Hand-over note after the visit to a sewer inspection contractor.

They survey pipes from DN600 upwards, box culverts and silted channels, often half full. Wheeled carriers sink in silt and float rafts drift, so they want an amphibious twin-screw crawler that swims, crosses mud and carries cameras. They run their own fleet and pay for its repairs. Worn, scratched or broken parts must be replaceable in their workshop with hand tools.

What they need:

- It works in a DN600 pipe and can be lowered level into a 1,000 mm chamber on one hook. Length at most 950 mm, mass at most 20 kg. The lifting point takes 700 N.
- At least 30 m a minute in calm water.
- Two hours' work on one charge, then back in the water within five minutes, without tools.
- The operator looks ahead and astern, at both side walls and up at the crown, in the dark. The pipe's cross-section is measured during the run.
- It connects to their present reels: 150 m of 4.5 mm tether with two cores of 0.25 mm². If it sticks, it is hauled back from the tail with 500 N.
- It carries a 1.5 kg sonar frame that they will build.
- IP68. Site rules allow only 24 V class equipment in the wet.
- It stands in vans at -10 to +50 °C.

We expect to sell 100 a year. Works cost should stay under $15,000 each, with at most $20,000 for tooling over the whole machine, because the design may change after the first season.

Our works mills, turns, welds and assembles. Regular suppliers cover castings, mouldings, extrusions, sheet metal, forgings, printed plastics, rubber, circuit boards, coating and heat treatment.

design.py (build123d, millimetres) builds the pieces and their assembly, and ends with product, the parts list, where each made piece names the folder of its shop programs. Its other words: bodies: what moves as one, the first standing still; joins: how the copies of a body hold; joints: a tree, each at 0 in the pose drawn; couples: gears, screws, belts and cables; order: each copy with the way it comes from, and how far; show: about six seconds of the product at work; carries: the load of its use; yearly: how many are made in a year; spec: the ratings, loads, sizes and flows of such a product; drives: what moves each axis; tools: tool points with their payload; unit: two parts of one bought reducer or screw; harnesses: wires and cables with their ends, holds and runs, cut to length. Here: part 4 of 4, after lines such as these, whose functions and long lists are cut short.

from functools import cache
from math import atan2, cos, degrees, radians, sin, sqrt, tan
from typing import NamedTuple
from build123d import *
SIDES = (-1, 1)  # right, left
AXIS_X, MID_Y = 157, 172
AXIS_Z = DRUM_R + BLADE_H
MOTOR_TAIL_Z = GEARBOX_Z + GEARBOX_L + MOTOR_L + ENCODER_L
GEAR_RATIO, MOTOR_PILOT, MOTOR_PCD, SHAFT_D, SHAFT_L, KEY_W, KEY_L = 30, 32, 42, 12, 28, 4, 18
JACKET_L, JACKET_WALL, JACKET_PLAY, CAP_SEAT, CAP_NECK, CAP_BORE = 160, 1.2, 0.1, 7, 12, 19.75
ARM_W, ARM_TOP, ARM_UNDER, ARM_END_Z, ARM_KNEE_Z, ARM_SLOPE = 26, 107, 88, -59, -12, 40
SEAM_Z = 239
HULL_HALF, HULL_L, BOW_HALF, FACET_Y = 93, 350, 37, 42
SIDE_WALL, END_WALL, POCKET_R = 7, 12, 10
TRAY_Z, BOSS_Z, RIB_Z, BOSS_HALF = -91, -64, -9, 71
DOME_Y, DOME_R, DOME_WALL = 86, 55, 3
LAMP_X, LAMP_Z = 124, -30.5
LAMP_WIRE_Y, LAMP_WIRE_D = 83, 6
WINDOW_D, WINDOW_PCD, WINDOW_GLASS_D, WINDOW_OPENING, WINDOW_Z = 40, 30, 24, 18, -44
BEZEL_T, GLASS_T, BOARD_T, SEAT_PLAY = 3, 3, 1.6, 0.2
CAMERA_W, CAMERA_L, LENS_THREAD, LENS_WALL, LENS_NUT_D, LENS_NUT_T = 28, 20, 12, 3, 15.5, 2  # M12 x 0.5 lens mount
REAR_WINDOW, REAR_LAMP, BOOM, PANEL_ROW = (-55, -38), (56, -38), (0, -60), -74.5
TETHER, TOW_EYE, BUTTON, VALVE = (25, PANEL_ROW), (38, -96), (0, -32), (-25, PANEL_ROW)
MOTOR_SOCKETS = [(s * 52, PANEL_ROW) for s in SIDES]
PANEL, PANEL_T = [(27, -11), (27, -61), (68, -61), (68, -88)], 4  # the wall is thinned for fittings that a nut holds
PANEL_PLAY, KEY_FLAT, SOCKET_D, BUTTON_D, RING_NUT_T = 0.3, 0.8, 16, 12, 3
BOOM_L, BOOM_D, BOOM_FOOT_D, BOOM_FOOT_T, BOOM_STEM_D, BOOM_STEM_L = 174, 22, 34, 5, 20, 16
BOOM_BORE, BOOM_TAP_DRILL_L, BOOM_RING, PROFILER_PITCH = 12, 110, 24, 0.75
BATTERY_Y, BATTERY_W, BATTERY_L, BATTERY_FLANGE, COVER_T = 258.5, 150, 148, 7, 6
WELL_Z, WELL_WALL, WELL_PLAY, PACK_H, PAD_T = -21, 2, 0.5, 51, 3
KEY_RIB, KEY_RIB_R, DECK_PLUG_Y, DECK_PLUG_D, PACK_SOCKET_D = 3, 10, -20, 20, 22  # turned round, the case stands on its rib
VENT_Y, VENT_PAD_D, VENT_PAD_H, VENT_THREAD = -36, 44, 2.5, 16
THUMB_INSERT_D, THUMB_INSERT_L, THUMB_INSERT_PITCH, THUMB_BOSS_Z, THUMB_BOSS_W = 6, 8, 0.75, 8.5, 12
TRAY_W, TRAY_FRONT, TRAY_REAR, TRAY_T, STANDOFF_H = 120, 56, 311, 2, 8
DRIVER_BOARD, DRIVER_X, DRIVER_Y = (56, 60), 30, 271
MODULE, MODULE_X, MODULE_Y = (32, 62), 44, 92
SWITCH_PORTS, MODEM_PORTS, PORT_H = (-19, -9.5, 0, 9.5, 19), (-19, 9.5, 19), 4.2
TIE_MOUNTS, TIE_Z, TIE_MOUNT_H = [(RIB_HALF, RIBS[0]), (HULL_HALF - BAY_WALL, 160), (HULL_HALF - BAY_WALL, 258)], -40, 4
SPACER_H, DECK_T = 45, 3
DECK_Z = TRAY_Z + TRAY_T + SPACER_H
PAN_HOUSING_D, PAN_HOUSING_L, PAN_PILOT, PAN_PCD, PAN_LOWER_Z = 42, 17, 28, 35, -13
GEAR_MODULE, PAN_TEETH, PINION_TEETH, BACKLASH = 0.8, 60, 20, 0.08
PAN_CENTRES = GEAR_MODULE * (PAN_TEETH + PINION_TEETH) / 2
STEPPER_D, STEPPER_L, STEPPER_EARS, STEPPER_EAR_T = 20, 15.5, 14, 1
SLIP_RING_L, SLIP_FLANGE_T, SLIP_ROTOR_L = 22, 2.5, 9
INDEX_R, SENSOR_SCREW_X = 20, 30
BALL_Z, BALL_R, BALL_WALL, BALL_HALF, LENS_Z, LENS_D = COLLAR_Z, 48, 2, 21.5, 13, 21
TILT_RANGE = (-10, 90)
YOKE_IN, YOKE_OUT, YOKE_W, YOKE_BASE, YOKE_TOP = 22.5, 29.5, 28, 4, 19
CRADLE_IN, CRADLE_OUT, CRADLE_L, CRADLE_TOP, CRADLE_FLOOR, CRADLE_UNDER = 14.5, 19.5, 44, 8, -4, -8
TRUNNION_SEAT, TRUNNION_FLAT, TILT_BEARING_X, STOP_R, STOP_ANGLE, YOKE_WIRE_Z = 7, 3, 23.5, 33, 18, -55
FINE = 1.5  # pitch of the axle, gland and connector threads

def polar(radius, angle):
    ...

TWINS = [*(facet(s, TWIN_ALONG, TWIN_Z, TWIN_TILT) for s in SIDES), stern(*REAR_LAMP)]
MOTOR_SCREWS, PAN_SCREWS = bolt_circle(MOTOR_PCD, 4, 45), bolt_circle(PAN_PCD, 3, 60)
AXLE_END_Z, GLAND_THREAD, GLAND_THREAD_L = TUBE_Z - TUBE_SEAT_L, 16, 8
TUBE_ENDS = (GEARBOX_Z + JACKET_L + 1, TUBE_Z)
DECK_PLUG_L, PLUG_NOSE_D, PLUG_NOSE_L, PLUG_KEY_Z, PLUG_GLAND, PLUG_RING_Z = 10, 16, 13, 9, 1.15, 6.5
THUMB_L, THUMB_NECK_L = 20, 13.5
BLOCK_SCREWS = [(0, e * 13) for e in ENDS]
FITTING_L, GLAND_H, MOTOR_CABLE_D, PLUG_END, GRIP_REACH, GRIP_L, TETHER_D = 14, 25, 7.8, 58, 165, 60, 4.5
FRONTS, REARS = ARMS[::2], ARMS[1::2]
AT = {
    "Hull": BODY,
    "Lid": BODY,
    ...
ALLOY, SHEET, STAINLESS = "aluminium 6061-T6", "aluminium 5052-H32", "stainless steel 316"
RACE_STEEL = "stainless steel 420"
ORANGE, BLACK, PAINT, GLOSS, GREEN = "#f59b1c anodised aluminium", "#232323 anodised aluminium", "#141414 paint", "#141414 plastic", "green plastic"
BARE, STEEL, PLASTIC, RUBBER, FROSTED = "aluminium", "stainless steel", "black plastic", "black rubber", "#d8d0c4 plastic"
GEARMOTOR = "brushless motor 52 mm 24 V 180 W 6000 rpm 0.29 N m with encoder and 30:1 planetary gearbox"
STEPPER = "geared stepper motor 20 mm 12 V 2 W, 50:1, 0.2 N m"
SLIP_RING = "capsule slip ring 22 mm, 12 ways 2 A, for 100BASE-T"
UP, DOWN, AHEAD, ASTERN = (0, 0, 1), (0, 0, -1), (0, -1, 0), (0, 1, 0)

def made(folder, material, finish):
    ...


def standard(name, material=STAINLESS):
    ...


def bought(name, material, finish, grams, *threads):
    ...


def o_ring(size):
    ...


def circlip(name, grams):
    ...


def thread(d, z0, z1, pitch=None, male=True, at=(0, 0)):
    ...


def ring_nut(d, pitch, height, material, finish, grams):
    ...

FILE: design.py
def copies(name, share=0, of=1):
    """The names of a piece's copies, or of one of so many equal shares of them."""
    count = len(AT[name]) // of
    return [f"{name}-{share * count + k + 1}" for k in range(count)]


def pairs(name, hosts, how):
    """Joins each share of a piece's copies to its host."""
    return [[c, host, how] for k, host in enumerate(hosts) for c in copies(name, k, len(hosts))]


def axis_of(copy, way=(0, 0, 1)):
    name, _, number = copy.rpartition("-")
    frame = Plane(AT[name][int(number) - 1])
    return [round(v, 5) for v in frame.from_local_coords(way) - frame.origin]


def put(names, way=None, travel=30):
    names = [names] if isinstance(names, str) else names
    return {"put": names, "from": way, "travel": travel} if way else {"put": names}


def fit(names, travel=30, sense=1):
    """Steps that bring copies in along their own axes."""
    ways = {}
    for c in names:
        ways.setdefault(tuple(axis_of(c, (0, 0, sense))), []).append(c)
    return [put(some, way, travel) for way, some in ways.items()]


def stretch(copy):
    return {"put": [copy], "in_place": "opened"}


def bearing(name, number):
    return [f"{name} bearing inner-{number}", f"{name} bearing outer-{number}"]


def screw_unit(k):
    """Builds one screw with its drive, arms and caps."""
    side, n, front, rear = SIDE_NAMES[k], k + 1, 2 * k + 1, 2 * k + 2
    gearmotor = [f"{p}-{n}" for p in ("Gearbox", "Gearbox output", "Motor stator", "Motor rotor", "Motor encoder")]
    seals = copies("Lip seal", k, 2)
    return [
        # The gland is tightened on the cable first, and the tube then slides on over the axle
        {"group": f"{side} axle", "steps": [put(f"Drive axle-{n}"), put(f"Gland seal-{n}", AHEAD), put(f"Axle gland-{n}", AHEAD)]},
        {"group": f"{side} motor", "steps": [
            put(gearmotor), put(f"Hex driver-{n}", AHEAD), put(f"Motor plate-{n}", AHEAD, 40), *fit(copies("Motor screw", k, 2), 60),
            put(f"Motor jacket-{n}", ASTERN, 170), put(f"Motor cap-{n}", ASTERN), put(f"Cable bush-{n}", ASTERN), *fit(copies("Jacket screw", k, 2)),
            put(f"Motor tube-{n}", ASTERN), put(f"@{side} axle", ASTERN, 60), *fit(copies("Tube screw", k, 2))]},
        {"group": f"{side} drive", "steps": [
            put(f"Drive bulkhead-{n}"), put(bearing("Main", front), AHEAD, 40), put(f"Main spacer-{n}", AHEAD, 40),
            put(bearing("Main", rear), AHEAD, 40), put(f"Bore circlip-{n}", AHEAD), stretch(f"Bulkhead seal-{rear}"),
            put(f"@{side} motor", AHEAD, 80), put(f"Shaft circlip-{n}", ASTERN, 50), *(put(seal, ASTERN, 50) for seal in seals[2:]),
            *fit([f"Test plug-{n}"])]},
        {"group": f"{side} front end", "steps": [
            put(f"Front bulkhead-{n}"), put(bearing("Pilot", n), ASTERN, 40), put(f"Pilot circlip-{n}", ASTERN), put(bearing("Front", front), AHEAD, 70),
            put(f"Front spacer-{n}", AHEAD, 70), put(bearing("Front", rear), AHEAD, 50), put(f"Front circlip-{n}", AHEAD, 40),
            put(f"Stub axle-{n}", AHEAD, 70), *(put(seal, AHEAD, 50) for seal in seals[:2]), stretch(f"Bulkhead seal-{front}")]},
        *({"group": f"arm {a}", "steps": [put(f"Arm-{a}"), *fit([f"Carrier-{a}"], 12, -1), *fit(copies("Leg screw", a - 1, 4), 15)]}
          for a in (front, rear)),
        *({"group": f"cap {c}", "steps": [put(f"{cap}-{n}"), {"put": [f"Nose float-{c}"], "in_place": "poured"}]}
          for cap, c in (("Nose", front), ("Tail cap", rear))),
        {"group": f"{side} screw", "steps": [
            put(f"{side} drum barrel-1"), *fit(copies("Seam insert", k, 2), 10), put(f"{side} drum cone-1", AHEAD), put(f"{side} drum cone-2", ASTERN),
            *fit(copies("Seam screw", k, 2)), *fit(copies("Bulkhead insert", k, 2)),
            put(f"@{side} drive", ASTERN, 620), put(f"@{side} front end", AHEAD, 140), *fit(copies("Bulkhead screw", k, 2)),
            put(f"@arm {front}", AHEAD, 90), put(f"@arm {rear}", ASTERN, 90), *fit(copies("Axle nut", k, 2)),
            put(f"@cap {front}", AHEAD), put(f"@cap {rear}", ASTERN), *fit(copies("Nose screw", k, 2), 15)]},
    ]


SIDE_NAMES = ("Right", "Left")
TURNING = ("Drive bulkhead", "Front bulkhead", "Lip seal", "Test plug", "Gearbox output", "Hex driver", "Main bearing outer", "Main spacer",
           "Front bearing outer", "Front spacer", "Pilot bearing inner", "Bore circlip", "Front circlip", "Pilot circlip", "Bulkhead seal",
           "Seam insert", "Seam screw", "Bulkhead insert", "Bulkhead screw")
BARRELS, DRUM_CONES = ([c for side in SIDE_NAMES for c in copies(f"{side} drum {section}")] for section in ("barrel", "cone"))

ORDER = [
    put("Hull-1"),
    {"group": "boom", "steps": [put("Profiler boom-1"), put("Boom seal-1", AHEAD)]}, put("@boom", ASTERN), *fit(["Boom nut-1"], 20),
    *fit(["Tether socket-1", *copies("Drive socket")], 60, -1), *fit(copies("Fixed camera"), 12, -1), *fit(copies("Lens nut")),
    *(step for name in ("Window seal", "Window glass", "Window cushion", "Window bezel", "Window screw", "Twin gasket", "Twin glass", "Twin bezel",
                        "Twin screw") for step in fit(copies(name))),
    *(step for k, board in enumerate(copies("Twin board")) for step in (
        {"group": f"twin {k + 1}", "steps": [put(board), *fit(copies("Twin optic", k, len(TWINS)))]},
        put(f"@twin {k + 1}", axis_of(board, DOWN), 12))),
    *fit(copies("Lead bush"), 12, -1), *fit(copies("Tie mount"), 12),
    {"group": "button", "steps": [put("Power button-1"), put("Button seal-1", AHEAD)]}, put("@button", ASTERN),
    {"group": "profiler", "steps": [put("Profiler-1"), put("Profiler seal-1", AHEAD)]}, put("@profiler", ASTERN),
    *fit(["Fill valve-1", "Tow eye-1"]), *fit(copies("Socket nut") + copies("Panel nut"), 20),
    *(step for k, side in enumerate(SIDE_NAMES) for step in (
        {"group": f"{side} wing", "steps": [
            put(f"{side} wing-1"),
            *(s for name in ("Lamp board", "Lamp optic", "Lamp seal", "Lamp glass", "Lamp cushion", "Lamp bezel", "Lamp screw")
              for s in fit(copies(name, k, 2))),
            *fit(copies("Wing seal", k, 2), 10, -1)]},
        put(f"@{side} wing", (SIDES[k], 0, 0)), *fit(copies("Wing screw", k, 2), 20))),
    *(put(rail, axis_of(rail, (-1, 0, 0))) for rail in copies("Rail")), *fit(copies("Rail screw")),
    {"group": "cradle", "steps": [put("Cradle-1"), put("Zoom camera-1", UP), *fit(copies("Zoom camera screw"))]},
    {"group": "head", "steps": [
        put("Pan housing-1"), put(bearing("Pan", 1), UP), put(bearing("Pan", 2), DOWN), put("Pan deck-1", UP),
        *fit(copies("Pan housing screw")), put("Home sensor-1", UP), *fit(copies("Sensor screw")),
        put(copies("Spacer"), DOWN), *fit(copies("Spacer screw", 1, 2)),
        put("Pan spindle-1", UP), put("Pan circlip-1", DOWN), put(["Slip ring-1", "Slip ring rotor-1"], DOWN, 40), *fit(copies("Slip ring screw")),
        put(["Pan motor-1", "Pan motor shaft-1"], DOWN), *fit(copies("Pan motor screw")), put("Pan pinion-1", UP),
        put("Yoke-1", UP), *fit(copies("Yoke screw")), *fit(["Yoke bush-1"], 12, -1),
        *(put(bearing("Tilt", k + 1), (s, 0, 0)) for k, s in enumerate(SIDES)), put("@cradle", UP, 80), *fit(copies("Trunnion")),
        *fit(copies("Trunnion screw")), put("Ball front-1", AHEAD, 60), put("Ball rear-1", ASTERN, 60), *fit(copies("Shell screw")), *fit(["Stop screw-1"]),
        put(["Tilt motor-1", "Tilt motor shaft-1"], (1, 0, 0)), *fit(copies("Tilt motor screw")),
        *(put(f"Cheek-{k + 1}", (s, 0, 0)) for k, s in enumerate(SIDES)), *fit(copies("Cheek screw")), *fit(["Light seal-1"])]},
    {"group": "chassis", "steps": [
        put("Tray-1"), put(copies("Standoff"), DOWN), put(["Main board-1", *copies("Driver board"), "Ethernet module-1", "Tether modem-1"], UP),
        *fit(copies("Board screw")), put("@head", UP, 60), *fit(copies("Spacer screw", 0, 2))]},
    put("@chassis", UP, 120), *fit(copies("Tray screw")),
    *screw_unit(0), *screw_unit(1),
    *(put(f"@{side} screw", axis_of(f"Rail-{k + 1}", (-1, 0, 0)), 40) for k, side in enumerate(SIDE_NAMES)), *fit(copies("Lap screw"), 20),
    put(copies("Drive plug"), ASTERN),
    {"group": "deck plug", "steps": [put("Deck plug-1"), put("Deck plug seal-1", DOWN), stretch("Pack seal-1")]},
    {"group": "lid", "steps": [
        put("Lid-1"), *fit(copies("Thumb insert")),
        put("Dome seal-1", DOWN, 60), put("Dome-1", DOWN, 130), put("Dome ring-1", DOWN, 60), *fit(copies("Dome screw"), 60),
        put("@deck plug", UP, 70), put("Deck plug nut-1", DOWN), stretch("Lid seal-1")]},
    put("Desiccant-1", (1, 0, 0)), put("@lid", UP, 120), *fit(copies("Lid screw")), put("Handle-1", UP), *fit(copies("Handle screw")),
    {"group": "battery", "steps": [
        put("Battery case-1"), put("Cell pack-1", UP, 60), put("Battery pad-1", UP), put("Battery seal-1", UP), put("Battery cover-1", UP),
        *fit(copies("Cover screw")), *fit(["Battery vent-1"])]},
    put("@battery", UP, 60), *fit(copies("Thumb screw")), put("Tether plug-1", ASTERN), stretch("Tether grip-1"),
]

# ---------------------------------------------------------------- wiring
# Rails    BAT    cell pack, 18 to 25.2 V; 14.5 A through the keyed deck plug, 27 A for 3 s; its protection board opens at 20 A after 5 s, at 45 A at once
#          VM_R, VM_L   BAT behind a 10 A fuse (F3, F1) and a 16 A relay (K2, K1) each; 6.3 A, 12.5 A for seconds; 1k across each contact precharges it
#          +24V   BAT behind its own 3 A fuse F2, a transistor against reversed poles and the stern button, 1.9 A: lamp drivers, converters
#          +12V   converter U2, 2 A: cameras, hub, modem, profiler, steppers, relay coils
#          +3V3   converter U3, 0.5 A: controller, inclinometer, pressure sensor, home sensor
# Drums    each motor and its Hall encoder: its driver board, J2 and J3, by a stern plug and a cable through the hollow axle; braked electrically
#          8.8 A in the winding at the rated torque; each drive draws 150 W at most, and runs at half speed above 5 N m, as when aground
#          from 100 C a thermistor in each winding lowers the speed, then the current; 3 s at the current limit cut that drive, and the tether hauls the crawler back
# Head     pan stepper: U7 and J8; tilt stepper: U6 and J7, through the slip ring; home sensor: J14; zoom camera: hub, through the slip ring
# Others   lamps: U8 to U12 and J9 to J13; fixed cameras: hub; profiler: J17; tether: modem, and from there hub and J15
# Stop     the stern button opens both relays' coils; so does the controller, on the reel's stop or 0.5 s after the link is lost

PHASES, HALL_LINES = ("U", "V", "W"), ("+5V", "GND", "HALL_U", "HALL_V", "HALL_W", "TEMP")
PHASE_AMPS = 7.2  # rms, at the rated torque
DRIVER_LINK = ("GND", "SCK", "MOSI", "MISO", "SELECT", "ENABLE", "TACHO", "FAULT", "TEMP")
COILS, ETHERNET = ("A1", "A2", "B1", "B2"), ("TX+", "TX-", "RX+", "RX-")
CAMERA_LINES = ("+12V", "GND", *ETHERNET)
COLOURS = ("red", "black", "white", "orange", "green", "blue", "yellow", "violet", "grey")
LOOM_Z, PANEL_Y, TETHER_END_Y = SEAM_Z + TIE_Z, HULL_L - END_WALL + PANEL_T, 900
INSIDE_STERN, BOOM_Z, PAN_Z, TILT_Z = PANEL_Y - FITTING_L, SEAM_Z + BOOM[1], SEAM_Z + DECK_Z, SEAM_Z + BALL_Z


def main_socket(ref, **more):
    return {"board": "Main board-1", "ref": ref, **more}


def unit_end(copy, by, at, out, **more):
    return {"on": copy, "by": by, "at": at, "out": out, **more}


def stern_end(copy, by, place, **more):
    return unit_end(copy, by, (place[0], INSIDE_STERN, SEAM_Z + place[1]), AHEAD, row=(1, 0, 0), **more)


def stern_plug(name, n, place, pins, **more):
    at = (place[0], PANEL_Y + PLUG_END, SEAM_Z + place[1])
    return unit_end(f"{name} socket-{n}", f"M17 {pins}", at, ASTERN, drawn=f"{name} plug-{n}", **more)


def port(side, y, pins, **more):
    """A socket of the hub (right) or the modem (left)."""
    at = (side * MODULE_X, MODULE_Y + y, SEAM_Z + TRAY_Z + STANDOFF_H + BOARD_T + PORT_H)
    return unit_end("Tether modem-1" if side > 0 else "Ethernet module-1", f"JST GH {pins}", at, UP, row=(1, 0, 0), **more)


def wall_hold(side, k, up=0):
    """A tie on one of that side's mounts, counted from the bow."""
    x, y = TIE_MOUNTS[k]
    return {"tie": copies("Tie mount", side > 0, 2)[k], "at": (side * (x - TIE_MOUNT_H - 1.8), y, LOOM_Z + up), "along": ASTERN}


def wires(start, end, nets, size, amps, power=8, colours=COLOURS):
    """Pin to pin; the first so many carry the current, the rest are signals."""
    return [[net, f"{start}.{k + 1}", f"{end}.{k + 1}", f"{size} {colours[k]}", amps if k < power else 0.02] for k, net in enumerate(nets)]


def lead(name, after, start, end, length, points, nets, size, amps, power=8, colours=COLOURS, cover="twisted"):
    """A harness of one run."""
    return {"name": name, "after": after, "ends": {"a": start, "b": end}, "wires": wires("a", "b", nets, size, amps, power, colours),
            "runs": [{"via": ["a", length, *points, "b"], **({"cover": cover} if cover else {})}]}


def twisted(*via):
    return {"via": via, "cover": "twisted"}


def lamp_lines(lamp):
    return [f"{lamp}{pole}>LED{pole}" for pole in "+-"]


def motor_cables(k):
    """The cable from a motor to its stern plug, and the two leads from the socket to the driver board."""
    s, n, arm, side, (x, z) = SIDES[k], k + 1, Plane(REARS[k]), SIDE_NAMES[k], MOTOR_SOCKETS[k]

    def on_arm(x, z):
        return [round(v, 1) for v in arm.from_local_coords((x, 0, z))]

    phase_colours, slope = ("yellow", "green", "blue"), polar(1, ARM_SLOPE - 90)
    cores = [*((net, f"{colour} 1.5 mm2", PHASE_AMPS) for net, colour in zip(PHASES, phase_colours)),
             *((net, f"{colour} 0.14 mm2", 0.02) for net, colour in zip(HALL_LINES, COLOURS))]
    return [
        {"name": f"{side} motor", "after": f"Drive plug-{n}",  # it is threaded while the screw is built, and its plug goes on last
         "ends": {"motor": unit_end(f"Motor encoder-{n}", "lead", on_arm(0, MOTOR_TAIL_Z), ASTERN),
                  "plug": stern_plug("Drive", n, (x, z), 9, fitted_in_place=True, amps=13, keyed="each reaches only its own socket")},
         "holds": {"cap": {"by": f"Cable bush-{n}", "at": on_arm(0, TUBE_ENDS[0] + CAP_NECK - 1), "along": ASTERN},
                   "axle": {"by": f"Axle gland-{n}", "at": on_arm(0, AXLE_END_Z - GLAND_H / 2), "along": ASTERN},
                   "arm": {"tie": f"Arm-{2 * n}", "at": on_arm(96, 7.7), "along": axis_of(f"Arm-{2 * n}", (slope[0], 0, slope[1]))}},
         "runs": [["motor", 22, "cap", 261, "axle", 229, *(on_arm(*p) for p in ((0, -40), (0, -20), (0, 0), (0, 22), (8, 41), (27, 51), (50, 46), (76, 29))), "arm",
                   120, on_arm(116, -18), "plug"]],
         "cables": [{"kind": "3x1.5 + 6x0.14 PUR cable", "d": MOTOR_CABLE_D, "from": "motor", "to": "plug",
                     "cores": [[net, str(p + 1), str(p + 1), colour, amps] for p, (net, colour, amps) in enumerate(cores)]}]},
        lead(f"{side} phases", "@chassis", stern_end(f"Drive socket-{n}", "lead", (x, z + 2.5), pitch=3.5),
             {"board": f"Driver board-{n}", "ref": "J2", "amps": 16}, 80, [(s * 44, 304, 196)], PHASES, "AWG16 silicone", PHASE_AMPS, colours=phase_colours, cover=None),
        lead(f"{side} encoder", "@chassis", stern_end(f"Drive socket-{n}", "lead", (x, z - 3), pitch=1.8),
             {"board": f"Driver board-{n}", "ref": "J3"}, 108 + 12 * s, [(s * DRIVER_X - 22, 304, 176), (s * DRIVER_X - 25, 274, 184)],
             HALL_LINES, "AWG28 PTFE", 0.02)]


def bow_lamps(k):
    s, side = SIDES[k], SIDE_NAMES[k]
    passage = [(s * x, LAMP_WIRE_Y, SEAM_Z + LAMP_Z) for x in (HULL_HALF - 11, HULL_HALF, LAMP_X - 6)]
    return {
        "name": f"{side} lamps", "after": f"{side} wing-1",
        "ends": {"main": main_socket(f"J{9 + k}", fitted_in_place=True, keyed="white sleeve", after="@chassis"),
                 "bow": main_socket(f"J{11 + k}", keyed="yellow sleeve", after="@chassis"),
                 "lamp": {"board": f"Lamp board-{k + 1}", "ref": "J1", "out": ASTERN},
                 "twin": {"board": f"Twin board-{k + 1}", "ref": "J1", "after": "@chassis"}},
        "holds": {"rib": {**wall_hold(s, 0), "after": "@chassis"}},
        "runs": [twisted("main", 90, (s * 62, 158, LOOM_Z - 6), "rib", 85, (s * 76, 92, LOOM_Z + 4), *passage, "lamp"),
                 twisted("bow", 80, (s * 64, 142, LOOM_Z - 12), "rib", 95, (s * 54, 62, LOOM_Z), "twin")],
        "wires": [*wires("main", "lamp", lamp_lines(side.upper()), "AWG26 PTFE", 0.67),
                  *wires("bow", "twin", lamp_lines(f"BOW_{side[0]}"), "AWG26 PTFE", 0.33)]}


SLIP_RING_Z, ROTOR_Z = PAN_Z - PAN_HOUSING_L - SLIP_RING_L, PAN_Z - PAN_HOUSING_L + SLIP_ROTOR_L
TILT_COILS, POLES = [f"TILT_{end}" for end in COILS], ("black", "red")
ANY_PORT, EITHER_WAY = {"keyed": "the hub's camera ports are alike"}, {"keyed": "wired pin to pin, it works either way round"}

HARNESSES = [
    lead("Battery", "@chassis", main_socket("J1"),
         unit_end("Deck plug-1", "lead", (0, BATTERY_Y + DECK_PLUG_Y, SEAM_Z + WELL_Z - DECK_PLUG_L), DOWN, row=(1, 0, 0), pitch=7),
         215, [(-26, 186, 206), (-18, 158, 208), (12, 150, 206), (34, 172, 200), (28, 204, 192), (8, 226, 188)],  # the loop lets the lid lift clear of the camera
         ("GND", "BAT"), "AWG12 silicone", 14.5, colours=POLES, cover=None),
    *(harness for k, side in enumerate(SIDE_NAMES) for harness in (
        lead(f"{side} drive power", "@head", main_socket(f"J{2 + k}", keyed="each reaches only its own socket"), {"board": f"Driver board-{k + 1}", "ref": "J1"},
             46, [], ("GND", f"VM_{side[0]}>VM"), "AWG16 silicone", 6.3, colours=POLES, cover=None),
        lead(f"{side} drive control", "@head", main_socket(f"J{4 + k}", **EITHER_WAY), {"board": f"Driver board-{k + 1}", "ref": "J4", **EITHER_WAY}, 40, [],
             [*DRIVER_LINK[:4], *(f"{line}_{side[0]}>{line}" for line in DRIVER_LINK[4:])], "AWG28 PTFE", 0.02, colours=(*POLES, *COLOURS[2:]), cover=None),
        *motor_cables(k), bow_lamps(k))),
    lead("Hub supply", "@head", main_socket("J16"), port(-1, SWITCH_PORTS[4], 5), 55, [], ("+12V", "GND"), "AWG26 PTFE", 0.75),
    lead("Modem", "@head", main_socket("J15"), port(1, MODEM_PORTS[2], 4), 55, [], ("+12V", "GND", "MODEM_TX", "MODEM_RX"), "AWG28 PTFE", 0.25, 2),
    lead("Uplink", "@head", port(-1, SWITCH_PORTS[0], 7), port(1, MODEM_PORTS[0], 7), 125, [(-36, 62, 177), (0, 52, 172), (36, 62, 177)],
         ETHERNET, "AWG28 PTFE", 0.02),
    lead("Bow camera", "@chassis", unit_end("Fixed camera-1", "lead", (0, END_WALL + CAMERA_L, SEAM_Z + WINDOW_Z), ASTERN),
         port(-1, SWITCH_PORTS[1], 6, **ANY_PORT), 95, [(-16, 46, 196), (-40, 68, 194)], CAMERA_LINES, "AWG30 PTFE", 0.17, 2),
    lead("Pan motor", "@head", unit_end("Pan motor-1", "lead", (0, DOME_Y + PAN_CENTRES + STEPPER_D / 2, PAN_Z - 10), ASTERN), main_socket("J8"),
         36, [], [f"PAN_{end}" for end in COILS], "AWG28 PTFE", 0.1),
    lead("Home sensor", "@head", unit_end("Home sensor-1", "lead", (SENSOR_SCREW_X + 3, DOME_Y, PAN_Z + DECK_T + 1.2), (1, 0, 0), row=ASTERN),
         main_socket("J14"), 95, [(43, 96, 198), (30, 128, 190)], ("+3V3", "GND", "HOME"), "AWG30 PTFE", 0.02),
    lead("Head video", "@head", unit_end("Slip ring-1", "lead", (-3, DOME_Y, SLIP_RING_Z), DOWN, row=ASTERN), port(-1, SWITCH_PORTS[2], 6, **ANY_PORT),
         90, [(-9, 86, 146), (-17, 87, 154), (-23, 89, 168), (-34, 92, 182)], CAMERA_LINES, "AWG30 PTFE", 0.35, 2),
    lead("Head tilt", "@head", unit_end("Slip ring-1", "lead", (2, DOME_Y + 3, SLIP_RING_Z), DOWN, row=(1, 0, 0)), main_socket("J7", keyed="blue sleeve"),
         95, [(2, 95, 146), (1, 104, 154), (-6, 122, 170), (-11, 135, 178)], TILT_COILS, "AWG30 PTFE", 0.1),
    lead("Zoom camera", "@cradle", unit_end("Slip ring rotor-1", "lead", (-1.4, DOME_Y, ROTOR_Z), UP, row=ASTERN),
         unit_end("Zoom camera-1", "JST SH 6", (0, DOME_Y, TILT_Z + CRADLE_FLOOR), DOWN, row=(1, 0, 0), fitted_in_place=True),
         114, [(-1.4, DOME_Y, 220), (0, DOME_Y - 6, 238), (0, DOME_Y - 16, 256)], CAMERA_LINES, "AWG30 silicone", 0.35, 2),
    lead("Tilt motor", "Tilt motor-1", unit_end("Slip ring rotor-1", "lead", (1.6, DOME_Y, ROTOR_Z), UP, row=ASTERN),
         unit_end("Tilt motor-1", "solder", (YOKE_OUT + 8, DOME_Y, TILT_Z - STEPPER_D / 2), DOWN, row=ASTERN, pitch=1.5),
         110, [(1.6, DOME_Y, 214), *((x, DOME_Y, TILT_Z + YOKE_WIRE_Z) for x in (12, YOKE_IN + 3)), *((YOKE_OUT + 3.5, DOME_Y, z) for z in (234, 250))],
         TILT_COILS, "AWG30 PTFE", 0.1),
    {"name": "Stern camera", "after": "@chassis",
     "ends": {"camera": unit_end("Fixed camera-2", "lead", (REAR_WINDOW[0], HULL_L - END_WALL - CAMERA_L, SEAM_Z + REAR_WINDOW[1]), AHEAD),
              "hub": port(-1, SWITCH_PORTS[3], 6, **ANY_PORT)},
     "holds": {"aft": wall_hold(-1, 2, -1.2), "mid": wall_hold(-1, 1, -1.2)},
     "runs": [twisted("camera", 78, "aft", 100, "mid", 90, (-62, 122, 190), "hub")],
     "wires": wires("camera", "hub", CAMERA_LINES, "AWG30 PTFE", 0.17, 2)},
    {"name": "Profiler", "after": "@chassis",  # its lead is threaded through the boom before its housing goes on
     "ends": {"profiler": unit_end("Profiler-1", "lead", (0, PANEL_Y + BOOM_L - FITTING_L, BOOM_Z), AHEAD),
              "scan": main_socket("J17", keyed="green sleeve", fitted_in_place=True)},
     "holds": {"aft": wall_hold(-1, 2, 1.2), "mid": wall_hold(-1, 1, 1.2)},
     "runs": [twisted("profiler", 302, (0, PANEL_Y - BOOM_STEM_L - 6, BOOM_Z), (-16, 304, 198), (-60, 286, 204), "aft", 100, "mid",
                      105, (-62, 130, 200), (-36, 138, 194), "scan")],
     "wires": wires("profiler", "scan", ("+12V", "GND", "SCAN_TX", "SCAN_RX"), "AWG28 PTFE", 0.17, 2)},
    {"name": "Left stern", "after": "@chassis",
     "ends": {"socket": stern_end("Tether socket-1", "lead", TETHER, pitch=4), "button": stern_end("Power button-1", "lead", BUTTON, pitch=5),
              "twin": {"board": "Twin board-3", "ref": "J1", **EITHER_WAY}, "lamp": main_socket("J13", **EITHER_WAY),
              "switch": main_socket("J6"), "modem": port(1, MODEM_PORTS[1], 3, keyed="orange sleeve")},
     "holds": {"aft": wall_hold(1, 2), "mid": wall_hold(1, 1)},
     "runs": [twisted("socket", 140, (26, 314, 182), (36, 316, 206), (66, 292, 207), "aft", 100, "mid", 90, (62, 122, 190), "modem"),
              twisted("button", 122, (14, 306, 208), (62, 286, 210), "aft", 105, (56, 224, 198), "switch"),
              twisted("twin", 88, (68, 302, 203), "aft", 90, (70, 222, 188), "lamp")],
     "wires": [*wires("socket", "modem", ("LINE_A", "LINE_B"), "AWG26 PTFE", 0.05, colours=COLOURS[2:]),
               *wires("button", "switch", ("BUTTON", "+24V"), "AWG22 PTFE", 1.9, colours=("red", "orange")),
               *wires("lamp", "twin", lamp_lines("STERN"), "AWG26 PTFE", 0.33)]},
    {"name": "Tether",  # it goes on to the reel and the tablet, which stay above ground
     "ends": {"plug": stern_plug("Tether", 1, TETHER, 2),
              "reel": {"by": "open", "at": (TOW_EYE[0], TETHER_END_Y, SEAM_Z + TOW_EYE[1]), "out": AHEAD}},
     "holds": {"grip": {"by": "Tether grip-1", "at": (TOW_EYE[0], HULL_L + GRIP_REACH + GRIP_L / 2, SEAM_Z + TOW_EYE[1]), "along": ASTERN}},
     # The grip leads the pull straight to the tow eye; a slack bight keeps it off the plug
     "runs": [["plug", 178, (30, 450, 190), "grip", 351, "reel"]],
     "cables": [{"kind": "2x0.25 yellow PUR cable with aramid braid", "d": TETHER_D, "from": "plug", "to": "reel",
                 "cores": [["LINE_A", "1", "1", "white", 0.05], ["LINE_B", "2", "2", "orange", 0.05]]}]},
]

product = {
    "name": "Twin-screw pipe inspection crawler",
    "yearly": 100,
    "pieces": {
        "Hull": made("hull", ALLOY, BLACK),
        "Lid": made("lid", ALLOY, ORANGE),
        "Right wing": made("right_wing", ALLOY, ORANGE),
        "Left wing": made("left_wing", ALLOY, ORANGE),
        "Handle": made("handle", SHEET, ORANGE),
        "Rail": made("rail", ALLOY, ORANGE),
        "Arm": made("arm", ALLOY, ORANGE),
        "Carrier": made("carrier", ALLOY, BLACK),
        "Nose": made("nose", "PA12", PAINT),
        "Tail cap": made("tail_cap", "PA12", PAINT),
        "Nose float": bought("two-part closed-cell PU buoyancy foam, 48 kg/m3", "foam", "dark grey plastic", 9),
        "Right drum barrel": made("right_drum_barrel", "PA12", PAINT),
        "Left drum barrel": made("left_drum_barrel", "PA12", PAINT),
        "Right drum cone": made("right_drum_cone", "PA12", PAINT),
        "Left drum cone": made("left_drum_cone", "PA12", PAINT),
        "Drive bulkhead": made("drive_bulkhead", ALLOY, BLACK),
        "Front bulkhead": made("front_bulkhead", ALLOY, BLACK),
        "Drive axle": made("drive_axle", RACE_STEEL, STEEL),
        "Stub axle": made("stub_axle", RACE_STEEL, STEEL),
        "Motor tube": made("motor_tube", ALLOY, BARE),
        "Motor plate": made("motor_plate", ALLOY, BARE),
        "Motor jacket": made("motor_jacket", ALLOY, BLACK),
        "Motor cap": made("motor_cap", ALLOY, BARE),
        "Cable bush": bought("plug-in cable grommet 20 x 8", "rubber NBR", RUBBER, 2),
        "Hex driver": made("hex_driver", "steel C45", "blackened steel"),
        "Gearbox": bought(GEARMOTOR, "steel", STEEL, 330, *(thread(5, 0, 9.6, male=False, at=p) for p in MOTOR_SCREWS)),
        "Gearbox output": bought(GEARMOTOR, "steel", STEEL, 220),
        "Motor stator": bought(GEARMOTOR, "steel", PAINT, 400),
        "Motor rotor": bought(GEARMOTOR, "steel", STEEL, 190),
        "Motor encoder": bought(GEARMOTOR, "PA6-GF30", PLASTIC, 25),
        "Main bearing inner": standard("BEARING 6805", RACE_STEEL),
        "Main bearing outer": standard("BEARING 6805", RACE_STEEL),
        "Front bearing inner": standard("BEARING 6902", RACE_STEEL),
        "Front bearing outer": standard("BEARING 6902", RACE_STEEL),
        "Pilot bearing inner": bought("ball bearing 6808 40 x 52 x 7", RACE_STEEL, STEEL, 13),
        "Pilot bearing outer": bought("ball bearing 6808 40 x 52 x 7", RACE_STEEL, STEEL, 20),
        "Main spacer": made("main_spacer", ALLOY, BARE),
        "Front spacer": made("front_spacer", ALLOY, BARE),
        "Bore circlip": circlip("circlip without lugs SB 37 x 1.5", 2.8),
        "Shaft circlip": circlip("circlip without lugs SW 25 x 1.2", 1.4),
        "Front circlip": circlip("circlip without lugs SB 28 x 1.2", 1.3),
        "Pilot circlip": circlip("circlip without lugs SW 40 x 1.5", 3.2),
        "Lip seal": bought("radial shaft seal 25x35x7 FKM with stainless spring", "rubber FKM", RUBBER, 6),
        "Test plug": bought("screw plug M5 x 6 with O-ring", STAINLESS, STEEL, 2.5, thread(5, 0, -6)),
        "Bulkhead seal": o_ring("67x3"),
        "Seam insert": {"bought": "INSERT M3x4"},
        "Seam screw": standard("ISO10642 M3x8"),
        "Bulkhead insert": {"bought": "INSERT M4x8"},
        "Bulkhead screw": standard("ISO10642 M4x12"),
        "Motor screw": standard("ISO4762 M5x16"),
        "Tube screw": standard("ISO7380 M4x6"),
        "Jacket screw": standard("ISO7380 M3x6"),
        "Axle gland": {"bought": "GLAND M16", "material": "PA6", "finish": PLASTIC},
        "Gland seal": o_ring("16x1.5"),
        "Axle nut": standard("ISO4035 M16x1.5"),  # tightened to 40 N m
        "Leg screw": standard("ISO10642 M4x12"),
        "Nose screw": standard("ISO7380 M4x10"),
        "Lap screw": standard("ISO4762 M4x16"),
        "Rail screw": standard("ISO4762 M5x12"),
        "Wing screw": standard("ISO10642 M4x10"),
        "Wing seal": o_ring("8.5x2"),
        "Lead bush": bought("shouldered nylon bush 5.9 x 4.2 x 5", "PA6", PLASTIC, 0.2),
        "Lid screw": standard("ISO4762 M3x10"),
        "Lid seal": bought("O-ring 290 x 2.65 NBR", "rubber NBR", RUBBER, 6),
        "Handle screw": standard("ISO10642 M4x12"),
        "Dome": bought("hard-coated camera dome 110 mm", "PC", "clear", 86),
        "Dome seal": o_ring("110x2.65"),
        "Dome ring": made("dome_ring", SHEET, BLACK),
        "Dome screw": standard("ISO4762 M3x8"),
        "Lamp bezel": made("lamp_bezel", ALLOY, BLACK),
        "Lamp cushion": made("lamp_cushion", "rubber NBR", RUBBER),
        "Lamp glass": bought("toughened glass disc 35 x 3", "glass", "clear", 7),
        "Lamp seal": o_ring("30.5x2"),
        "Lamp optic": bought("triple LED lens 27 mm, 25 degrees", "PC", FROSTED, 3),
        "Lamp board": made("lamp_board", "FR4", "white plastic"),
        "Lamp screw": standard("ISO10642 M3x8"),
        "Window bezel": made("window_bezel", ALLOY, BLACK),
        "Window cushion": made("window_cushion", "rubber NBR", RUBBER),
        "Window glass": bought("toughened glass disc 24 x 3", "glass", "clear", 3.4),
        "Window seal": o_ring("19.5x2"),
        "Window screw": standard("ISO10642 M3x8"),
        "Fixed camera": bought("IP camera module 1080p, 12 V 2 W", "ABS", PLASTIC, 24, thread(LENS_THREAD, 0, LENS_WALL + LENS_NUT_T, 0.5)),
        "Lens nut": ring_nut(LENS_THREAD, 0.5, LENS_NUT_T, "aluminium", BLACK, 0.4),
        "Twin bezel": made("twin_bezel", SHEET, BLACK),
        "Twin glass": bought("toughened glass 34 x 19 x 3, ground to 0.05", "glass", "clear", 4),
        "Twin gasket": made("twin_gasket", "rubber NBR", RUBBER),
        "Twin optic": bought("LED lens 12.8 mm, 60 degrees", "acrylic", FROSTED, 0.6),
        "Twin board": made("twin_board", "FR4", "white plastic"),
        "Twin screw": standard("ISO10642 M3x8"),
        "Profiler boom": made("profiler_boom", ALLOY, BLACK),
        "Boom seal": o_ring("24x2"),
        "Boom nut": standard("ISO4035 M20x1.5"),  # tightened to 25 N m
        "Profiler": bought("scanning laser profiler IP68, 12 V 2 W, with roll sensor, M16 stem and lead", "aluminium", BLACK, 140, thread(SOCKET_D, 0, -FITTING_L, PROFILER_PITCH)),
        "Profiler seal": o_ring("17x1.5"),
        "Tether socket": bought("keyed M16 rear-mounted socket IP68, 2 pins, with leads and O-ring", STAINLESS, STEEL, 24, thread(SOCKET_D, -PANEL_T, 14, 0.75)),
        "Tether plug": bought("keyed M16 cable plug IP68, 2 pins, with strain relief", "PA6", PLASTIC, 25, thread(16, 5, 14, 0.75, male=False)),
        "Drive socket": bought("keyed M16 rear-mounted socket IP68, 3 pins 13 A and 6 signal pins, with leads and O-ring", STAINLESS, STEEL, 24, thread(SOCKET_D, -PANEL_T, 14, 0.75)),
        "Drive plug": bought("keyed M16 cable plug IP68, 3 pins 13 A and 6 signal pins, with strain relief", "PA6", PLASTIC, 25, thread(16, 5, 14, 0.75, male=False)),
        "Socket nut": ring_nut(SOCKET_D, 0.75, RING_NUT_T, STAINLESS, STEEL, 2.6),
        "Power button": bought("latching push-button switch M12 x 1 IP68, 36 V 3 A, with leads", STAINLESS, STEEL, 12, thread(BUTTON_D, 0, -FITTING_L, 1)),
        "Button seal": o_ring("13x1.5"),
        "Fill valve": bought("tank valve M12 x 1 with cap and O-ring", STAINLESS, STEEL, 16, thread(BUTTON_D, 0, -10, 1)),
        "Panel nut": ring_nut(BUTTON_D, 1, RING_NUT_T, STAINLESS, STEEL, 2.6),
        "Tow eye": bought("eye bolt M6 x 10", STAINLESS, STEEL, 16, thread(6, 0, -10)),
        "Tether grip": bought("wire-mesh cable grip with quick link, for 4 to 6 mm, 1.5 kN", STAINLESS, STEEL, 8),
        "Battery case": made("battery_case", ALLOY, "#8f9094 anodised aluminium"),
        "Battery cover": made("battery_cover", ALLOY, BLACK),
        "Battery vent": bought("pressure relief vent M16 x 1 IP68, opens at 0.3 bar, with O-ring", "aluminium", BLACK, 8, thread(VENT_THREAD, 0, -4.5, 1)),
        "Battery seal": bought("O-ring 158 x 2 NBR", "rubber NBR", RUBBER, 2),
        "Cell pack": bought("lithium-ion battery pack 6S4P 21.6 V 14 Ah 300 Wh, 20 A and 45 A for 5 s, with protection board, fuse, thermistor and keyed two-pole socket", "PVC", "blue plastic", 1220),
        "Battery pad": made("battery_pad", "foam", "dark grey plastic"),
        "Cover screw": standard("ISO10642 M3x12"),
        "Thumb screw": bought("captive knurled thumb screw M4 x 20", STAINLESS, STEEL, 7, thread(4, -THUMB_NECK_L, -THUMB_L)),
        "Thumb insert": bought("solid thread insert M4 in M6 x 0.75, 8 long", STAINLESS, STEEL, 1, thread(4, 0, -THUMB_INSERT_L, male=False), thread(THUMB_INSERT_D, 0, -THUMB_INSERT_L, THUMB_INSERT_PITCH)),
        "Deck plug": bought("keyed blind-mate bulkhead plug M20 IP68, 2 pins 40 A, with leads", "PA6-GF30", PLASTIC, 16, thread(DECK_PLUG_D, 0, -DECK_PLUG_L, FINE)),
        "Deck plug seal": o_ring("22.5x1.5"),
        "Pack seal": o_ring("13.5x1.5"),
        "Deck plug nut": bought("gland lock nut M20 x 1.5", "PA6-GF30", PLASTIC, 2.5, thread(DECK_PLUG_D, 0, 6, FINE, male=False)),
        "Desiccant": bought("self-adhesive silica gel pack 10 g", "card", "white plastic", 11),
        "Tie mount": bought("self-adhesive cable tie mount 12.5 x 12.5", "PA6", "white plastic", 0.4),
        "Tray": made("tray", SHEET, BARE),
        "Tray screw": standard("ISO4762 M3x8"),
        "Standoff": standard("STANDOFF M3x8"),
        "Main board": made("main_board", "FR4", GREEN),
        "Driver board": made("driver_board", "FR4", GREEN),
        "Ethernet module": bought("Ethernet hub module, 4 ports with 12 V feed, 1 W", "FR4", GREEN, 16),
        "Tether modem": bought("two-wire Ethernet and serial modem module, 12 V 3 W", "FR4", GREEN, 18),
        "Board screw": standard("ISO7380 M3x6"),
        "Spacer": bought("hexagon spacer M3 x 45", "aluminium", BARE, 3, thread(3, 0, SPACER_H, male=False)),
        "Spacer screw": standard("ISO7380 M3x8"),
        "Pan deck": made("pan_deck", SHEET, BARE),
        "Pan housing": made("pan_housing", ALLOY, BARE),
        "Pan housing screw": standard("ISO10642 M3x8"),
        "Pan bearing inner": standard("BEARING 6802", RACE_STEEL),
        "Pan bearing outer": standard("BEARING 6802", RACE_STEEL),
        "Pan spindle": made("pan_spindle", ALLOY, BARE),
        "Pan circlip": circlip("circlip without lugs SW 15 x 1.2", 0.7),
        "Pan pinion": made("pan_pinion", "brass C360", "brass"),
        "Pan motor": bought(STEPPER, "steel", STEEL, 26),
        "Pan motor shaft": bought(STEPPER, "steel", STEEL, 2),
        "Pan motor screw": standard("ISO4762 M2.5x4"),
        "Home sensor": bought("reflective optical sensor 3.3 V", "PC", PLASTIC, 1),
        "Sensor screw": standard("ISO4762 M2.5x5"),
        "Slip ring": bought(SLIP_RING, "PC", PLASTIC, 16),
        "Slip ring rotor": bought(SLIP_RING, "PC", PLASTIC, 4),
        "Slip ring screw": standard("ISO4762 M3x8"),
        "Yoke": made("yoke", ALLOY, BLACK),
        "Yoke screw": standard("ISO7380 M3x10"),
        "Yoke bush": bought("shouldered nylon bush 5.9 x 4.2 x 7", "PA6", PLASTIC, 0.2),
        "Tilt bearing inner": standard("BEARING 688", RACE_STEEL),
        "Tilt bearing outer": standard("BEARING 688", RACE_STEEL),
        "Stop screw": standard("ISO10642 M2.5x10"),
        "Cradle": made("cradle", ALLOY, BARE),
        "Trunnion": made("trunnion", "stainless steel 303", STEEL),
        "Trunnion screw": standard("ISO4026 M2.5x5"),
        "Tilt motor": bought(STEPPER, "steel", STEEL, 26),
        "Tilt motor shaft": bought(STEPPER, "steel", STEEL, 2),
        "Tilt motor screw": standard("ISO4762 M2.5x6"),
        "Zoom camera": bought("IP zoom camera block 1080p 10x, 12 V 4 W", "aluminium", GLOSS, 70, *(thread(2.5, CRADLE_FLOOR, CRADLE_FLOOR + 4.9, male=False, at=p) for p in BLOCK_SCREWS)),
        "Zoom camera screw": standard("ISO4762 M2.5x8"),
        "Ball front": made("ball_front", "PA12", PAINT),
        "Ball rear": made("ball_rear", "PA12", PAINT),
        "Light seal": made("light_seal", "foam", RUBBER),
        "Shell screw": standard("ISO10642 M2.5x6"),
        "Cheek": made("cheek", "PA12", PAINT),
        "Cheek screw": standard("ISO4762 M2.5x8"),
    },
    "bodies": {
        "frame": ["Hull-1"],
        **{f"{side.lower()} screw": [*(c for name in TURNING for c in copies(name, k, 2)),
                                     BARRELS[k], *copies(f"{side} drum cone")] for k, side in enumerate(SIDE_NAMES)},
        "right rotor": ["Motor rotor-1"],
        "left rotor": ["Motor rotor-2"],
        "pan head": [c for name in ("Pan spindle", "Pan bearing inner", "Pan circlip", "Slip ring rotor", "Yoke", "Yoke screw", "Tilt bearing outer",
                                    "Yoke bush", "Stop screw", "Tilt motor", "Tilt motor screw", "Cheek", "Cheek screw") for c in copies(name)],
        "pan pinion": ["Pan pinion-1", "Pan motor shaft-1"],
        "camera": [c for name in ("Cradle", "Trunnion", "Trunnion screw", "Tilt bearing inner", "Tilt motor shaft", "Zoom camera", "Zoom camera screw",
                                  "Ball front", "Ball rear", "Light seal", "Shell screw") for c in copies(name)],
    },

    "joins": [
        # The rings that turn under the load are tight; those that stand are push fits
        *pairs("Main bearing outer", copies("Drive bulkhead"), "press"), *pairs("Bore circlip", copies("Drive bulkhead"), "snap"),
        *pairs("Front bearing outer", copies("Front bulkhead"), "press"), *pairs("Front circlip", copies("Front bulkhead"), "snap"),
        *pairs("Pilot bearing inner", copies("Front bulkhead"), "press"), *pairs("Pilot circlip", copies("Front bulkhead"), "snap"),
        *pairs("Shaft circlip", copies("Drive axle"), "snap"),
        # Grease fills the room between each two seals. They are sold 0.2 over their bores
        *pairs("Lip seal", [f"{end} bulkhead-{n}" for n in (1, 2) for end in ("Front", "Drive")], "press"),
        *pairs("Hex driver", copies("Gearbox output"), "glue"),  # retaining compound
        *pairs("Cable bush", copies("Motor cap"), "press"),  # it is sold 0.25 over its bore
        *(join for side, barrel in zip(SIDE_NAMES, BARRELS) for join in pairs(f"{side} drum cone", [barrel], "glue")),  # epoxy, which also seals the seam
        *pairs("Seam insert", BARRELS, "press"),  # the drums' inserts are knurled and melted in
        *pairs("Bulkhead insert", DRUM_CONES, "press"),
        *pairs("Nose float", [f"{cap}-{n}" for n in (1, 2) for cap in ("Nose", "Tail cap")], "glue"),  # it bonds as it cures; the caps flood round it
        *pairs("Standoff", ["Tray-1"], "press"),  # self-clinching
        *pairs("Pan bearing outer", ["Pan housing-1"], "press"), ["Pan circlip-1", "Pan spindle-1", "snap"],
        *pairs("Tilt bearing outer", ["Yoke-1"], "glue"), ["Pan pinion-1", "Pan motor shaft-1", "glue"],  # retaining compound
        ["Slip ring rotor-1", "Pan spindle-1", "glue"],  # silicone, which lets go for service
        # Thermal adhesive; each twin board is located by its two lenses in the wall
        *pairs("Lamp board", [f"{side} wing-1" for side in SIDE_NAMES], "glue"), *pairs("Twin board", ["Hull-1"], "glue"),
        *pairs("Lamp optic", copies("Lamp board"), "glue"), *pairs("Twin optic", copies("Twin board"), "glue"),
        *pairs("Lead bush", ["Hull-1"], "glue"), ["Yoke bush-1", "Yoke-1", "glue"],  # silicone
        ["Cell pack-1", "Battery case-1", "glue"],  # its socket is potted into the floor
        ["Desiccant-1", "Hull-1", "glue"], ["Battery pad-1", "Cell pack-1", "glue"], *pairs("Tie mount", ["Hull-1"], "glue"),  # all self-adhesive
        ["Light seal-1", "Ball front-1", "glue"],  # self-adhesive
        ["Tether grip-1", "Tow eye-1", "linked"],
    ],
    "joints": [
        *({"name": f"{side.lower()} {part}", "type": "hinge", "on": "frame", "moves": f"{side.lower()} {part}",
           "at": [s * AXIS_X, MID_Y, AXIS_Z], "axis": ASTERN} for part in ("screw", "rotor") for s, side in zip(SIDES, SIDE_NAMES)),
        {"name": "pan", "type": "hinge", "on": "frame", "moves": "pan head", "at": [0, DOME_Y, SEAM_Z + DECK_Z], "axis": UP},
        {"name": "pan pinion", "type": "hinge", "on": "frame", "moves": "pan pinion", "at": [0, DOME_Y + PAN_CENTRES, SEAM_Z + DECK_Z], "axis": UP},
        {"name": "tilt", "type": "hinge", "on": "pan head", "moves": "camera", "at": [0, DOME_Y, SEAM_Z + BALL_Z], "axis": [-1, 0, 0], "range": TILT_RANGE},
    ],
    "couples": [
        *({"follows": f"{side.lower()} rotor", "drive": f"{side.lower()} screw", "ratio": GEAR_RATIO,
           "between": [f"Motor rotor-{k + 1}", f"Gearbox output-{k + 1}"], "unit": True} for k, side in enumerate(SIDE_NAMES)),
        {"follows": "pan pinion", "drive": "pan", "ratio": -PAN_TEETH / PINION_TEETH, "between": ["Pan pinion-1", "Pan spindle-1"]},
    ],
    "drives": [
        *({"joint": f"{side.lower()} screw", "by": [f"Motor stator-{k + 1}", f"Motor rotor-{k + 1}"], "rated": 7, "peak": 10, "speed": 1200}
          for k, side in enumerate(SIDE_NAMES)),
        {"joint": "pan", "by": ["Pan motor-1", "Pan motor shaft-1"], "rated": 0.2, "peak": 0.4, "speed": 30},
        {"joint": "tilt", "by": ["Tilt motor-1", "Tilt motor shaft-1"], "rated": 0.2, "peak": 0.2, "speed": 30},
    ],
    "tools": [{"on": "Zoom camera-1", "at": [0, DOME_Y - 41, SEAM_Z + BALL_Z + LENS_Z], "payload_kg": 0}],
    "order": ORDER,
    "harnesses": HARNESSES,
    "show": [
        {"light": True, "seconds": 0.5},
        {"move": {"right screw": -720, "left screw": 720}, "seconds": 2.5, "steady": True},  # ahead
        {"move": {"right screw": -1080, "left screw": 900, "pan": -90, "tilt": 30}, "seconds": 1.5},
        {"move": {"pan": 90, "tilt": 85}, "seconds": 1.5},
        {"move": {"right screw": -1440, "left screw": 1440, "pan": 0, "tilt": 0}, "seconds": 1.5},
    ],
    "carries": [{"on": copies("Rail"), "newtons": 15}],  # the sonar frame on land; afloat it has to bear its own weight
    "spec": {
        "grams": 16000,
        "size": [488, 832, 355], "volts": 24, "watts": 150, "ip": 68, "run_hours": 2,
        "loads": [{"on": "Handle-1", "newtons": 700, "way": UP},  # four times the weight
                  {"on": "Tow eye-1", "newtons": 500, "way": ASTERN}],
    },
}
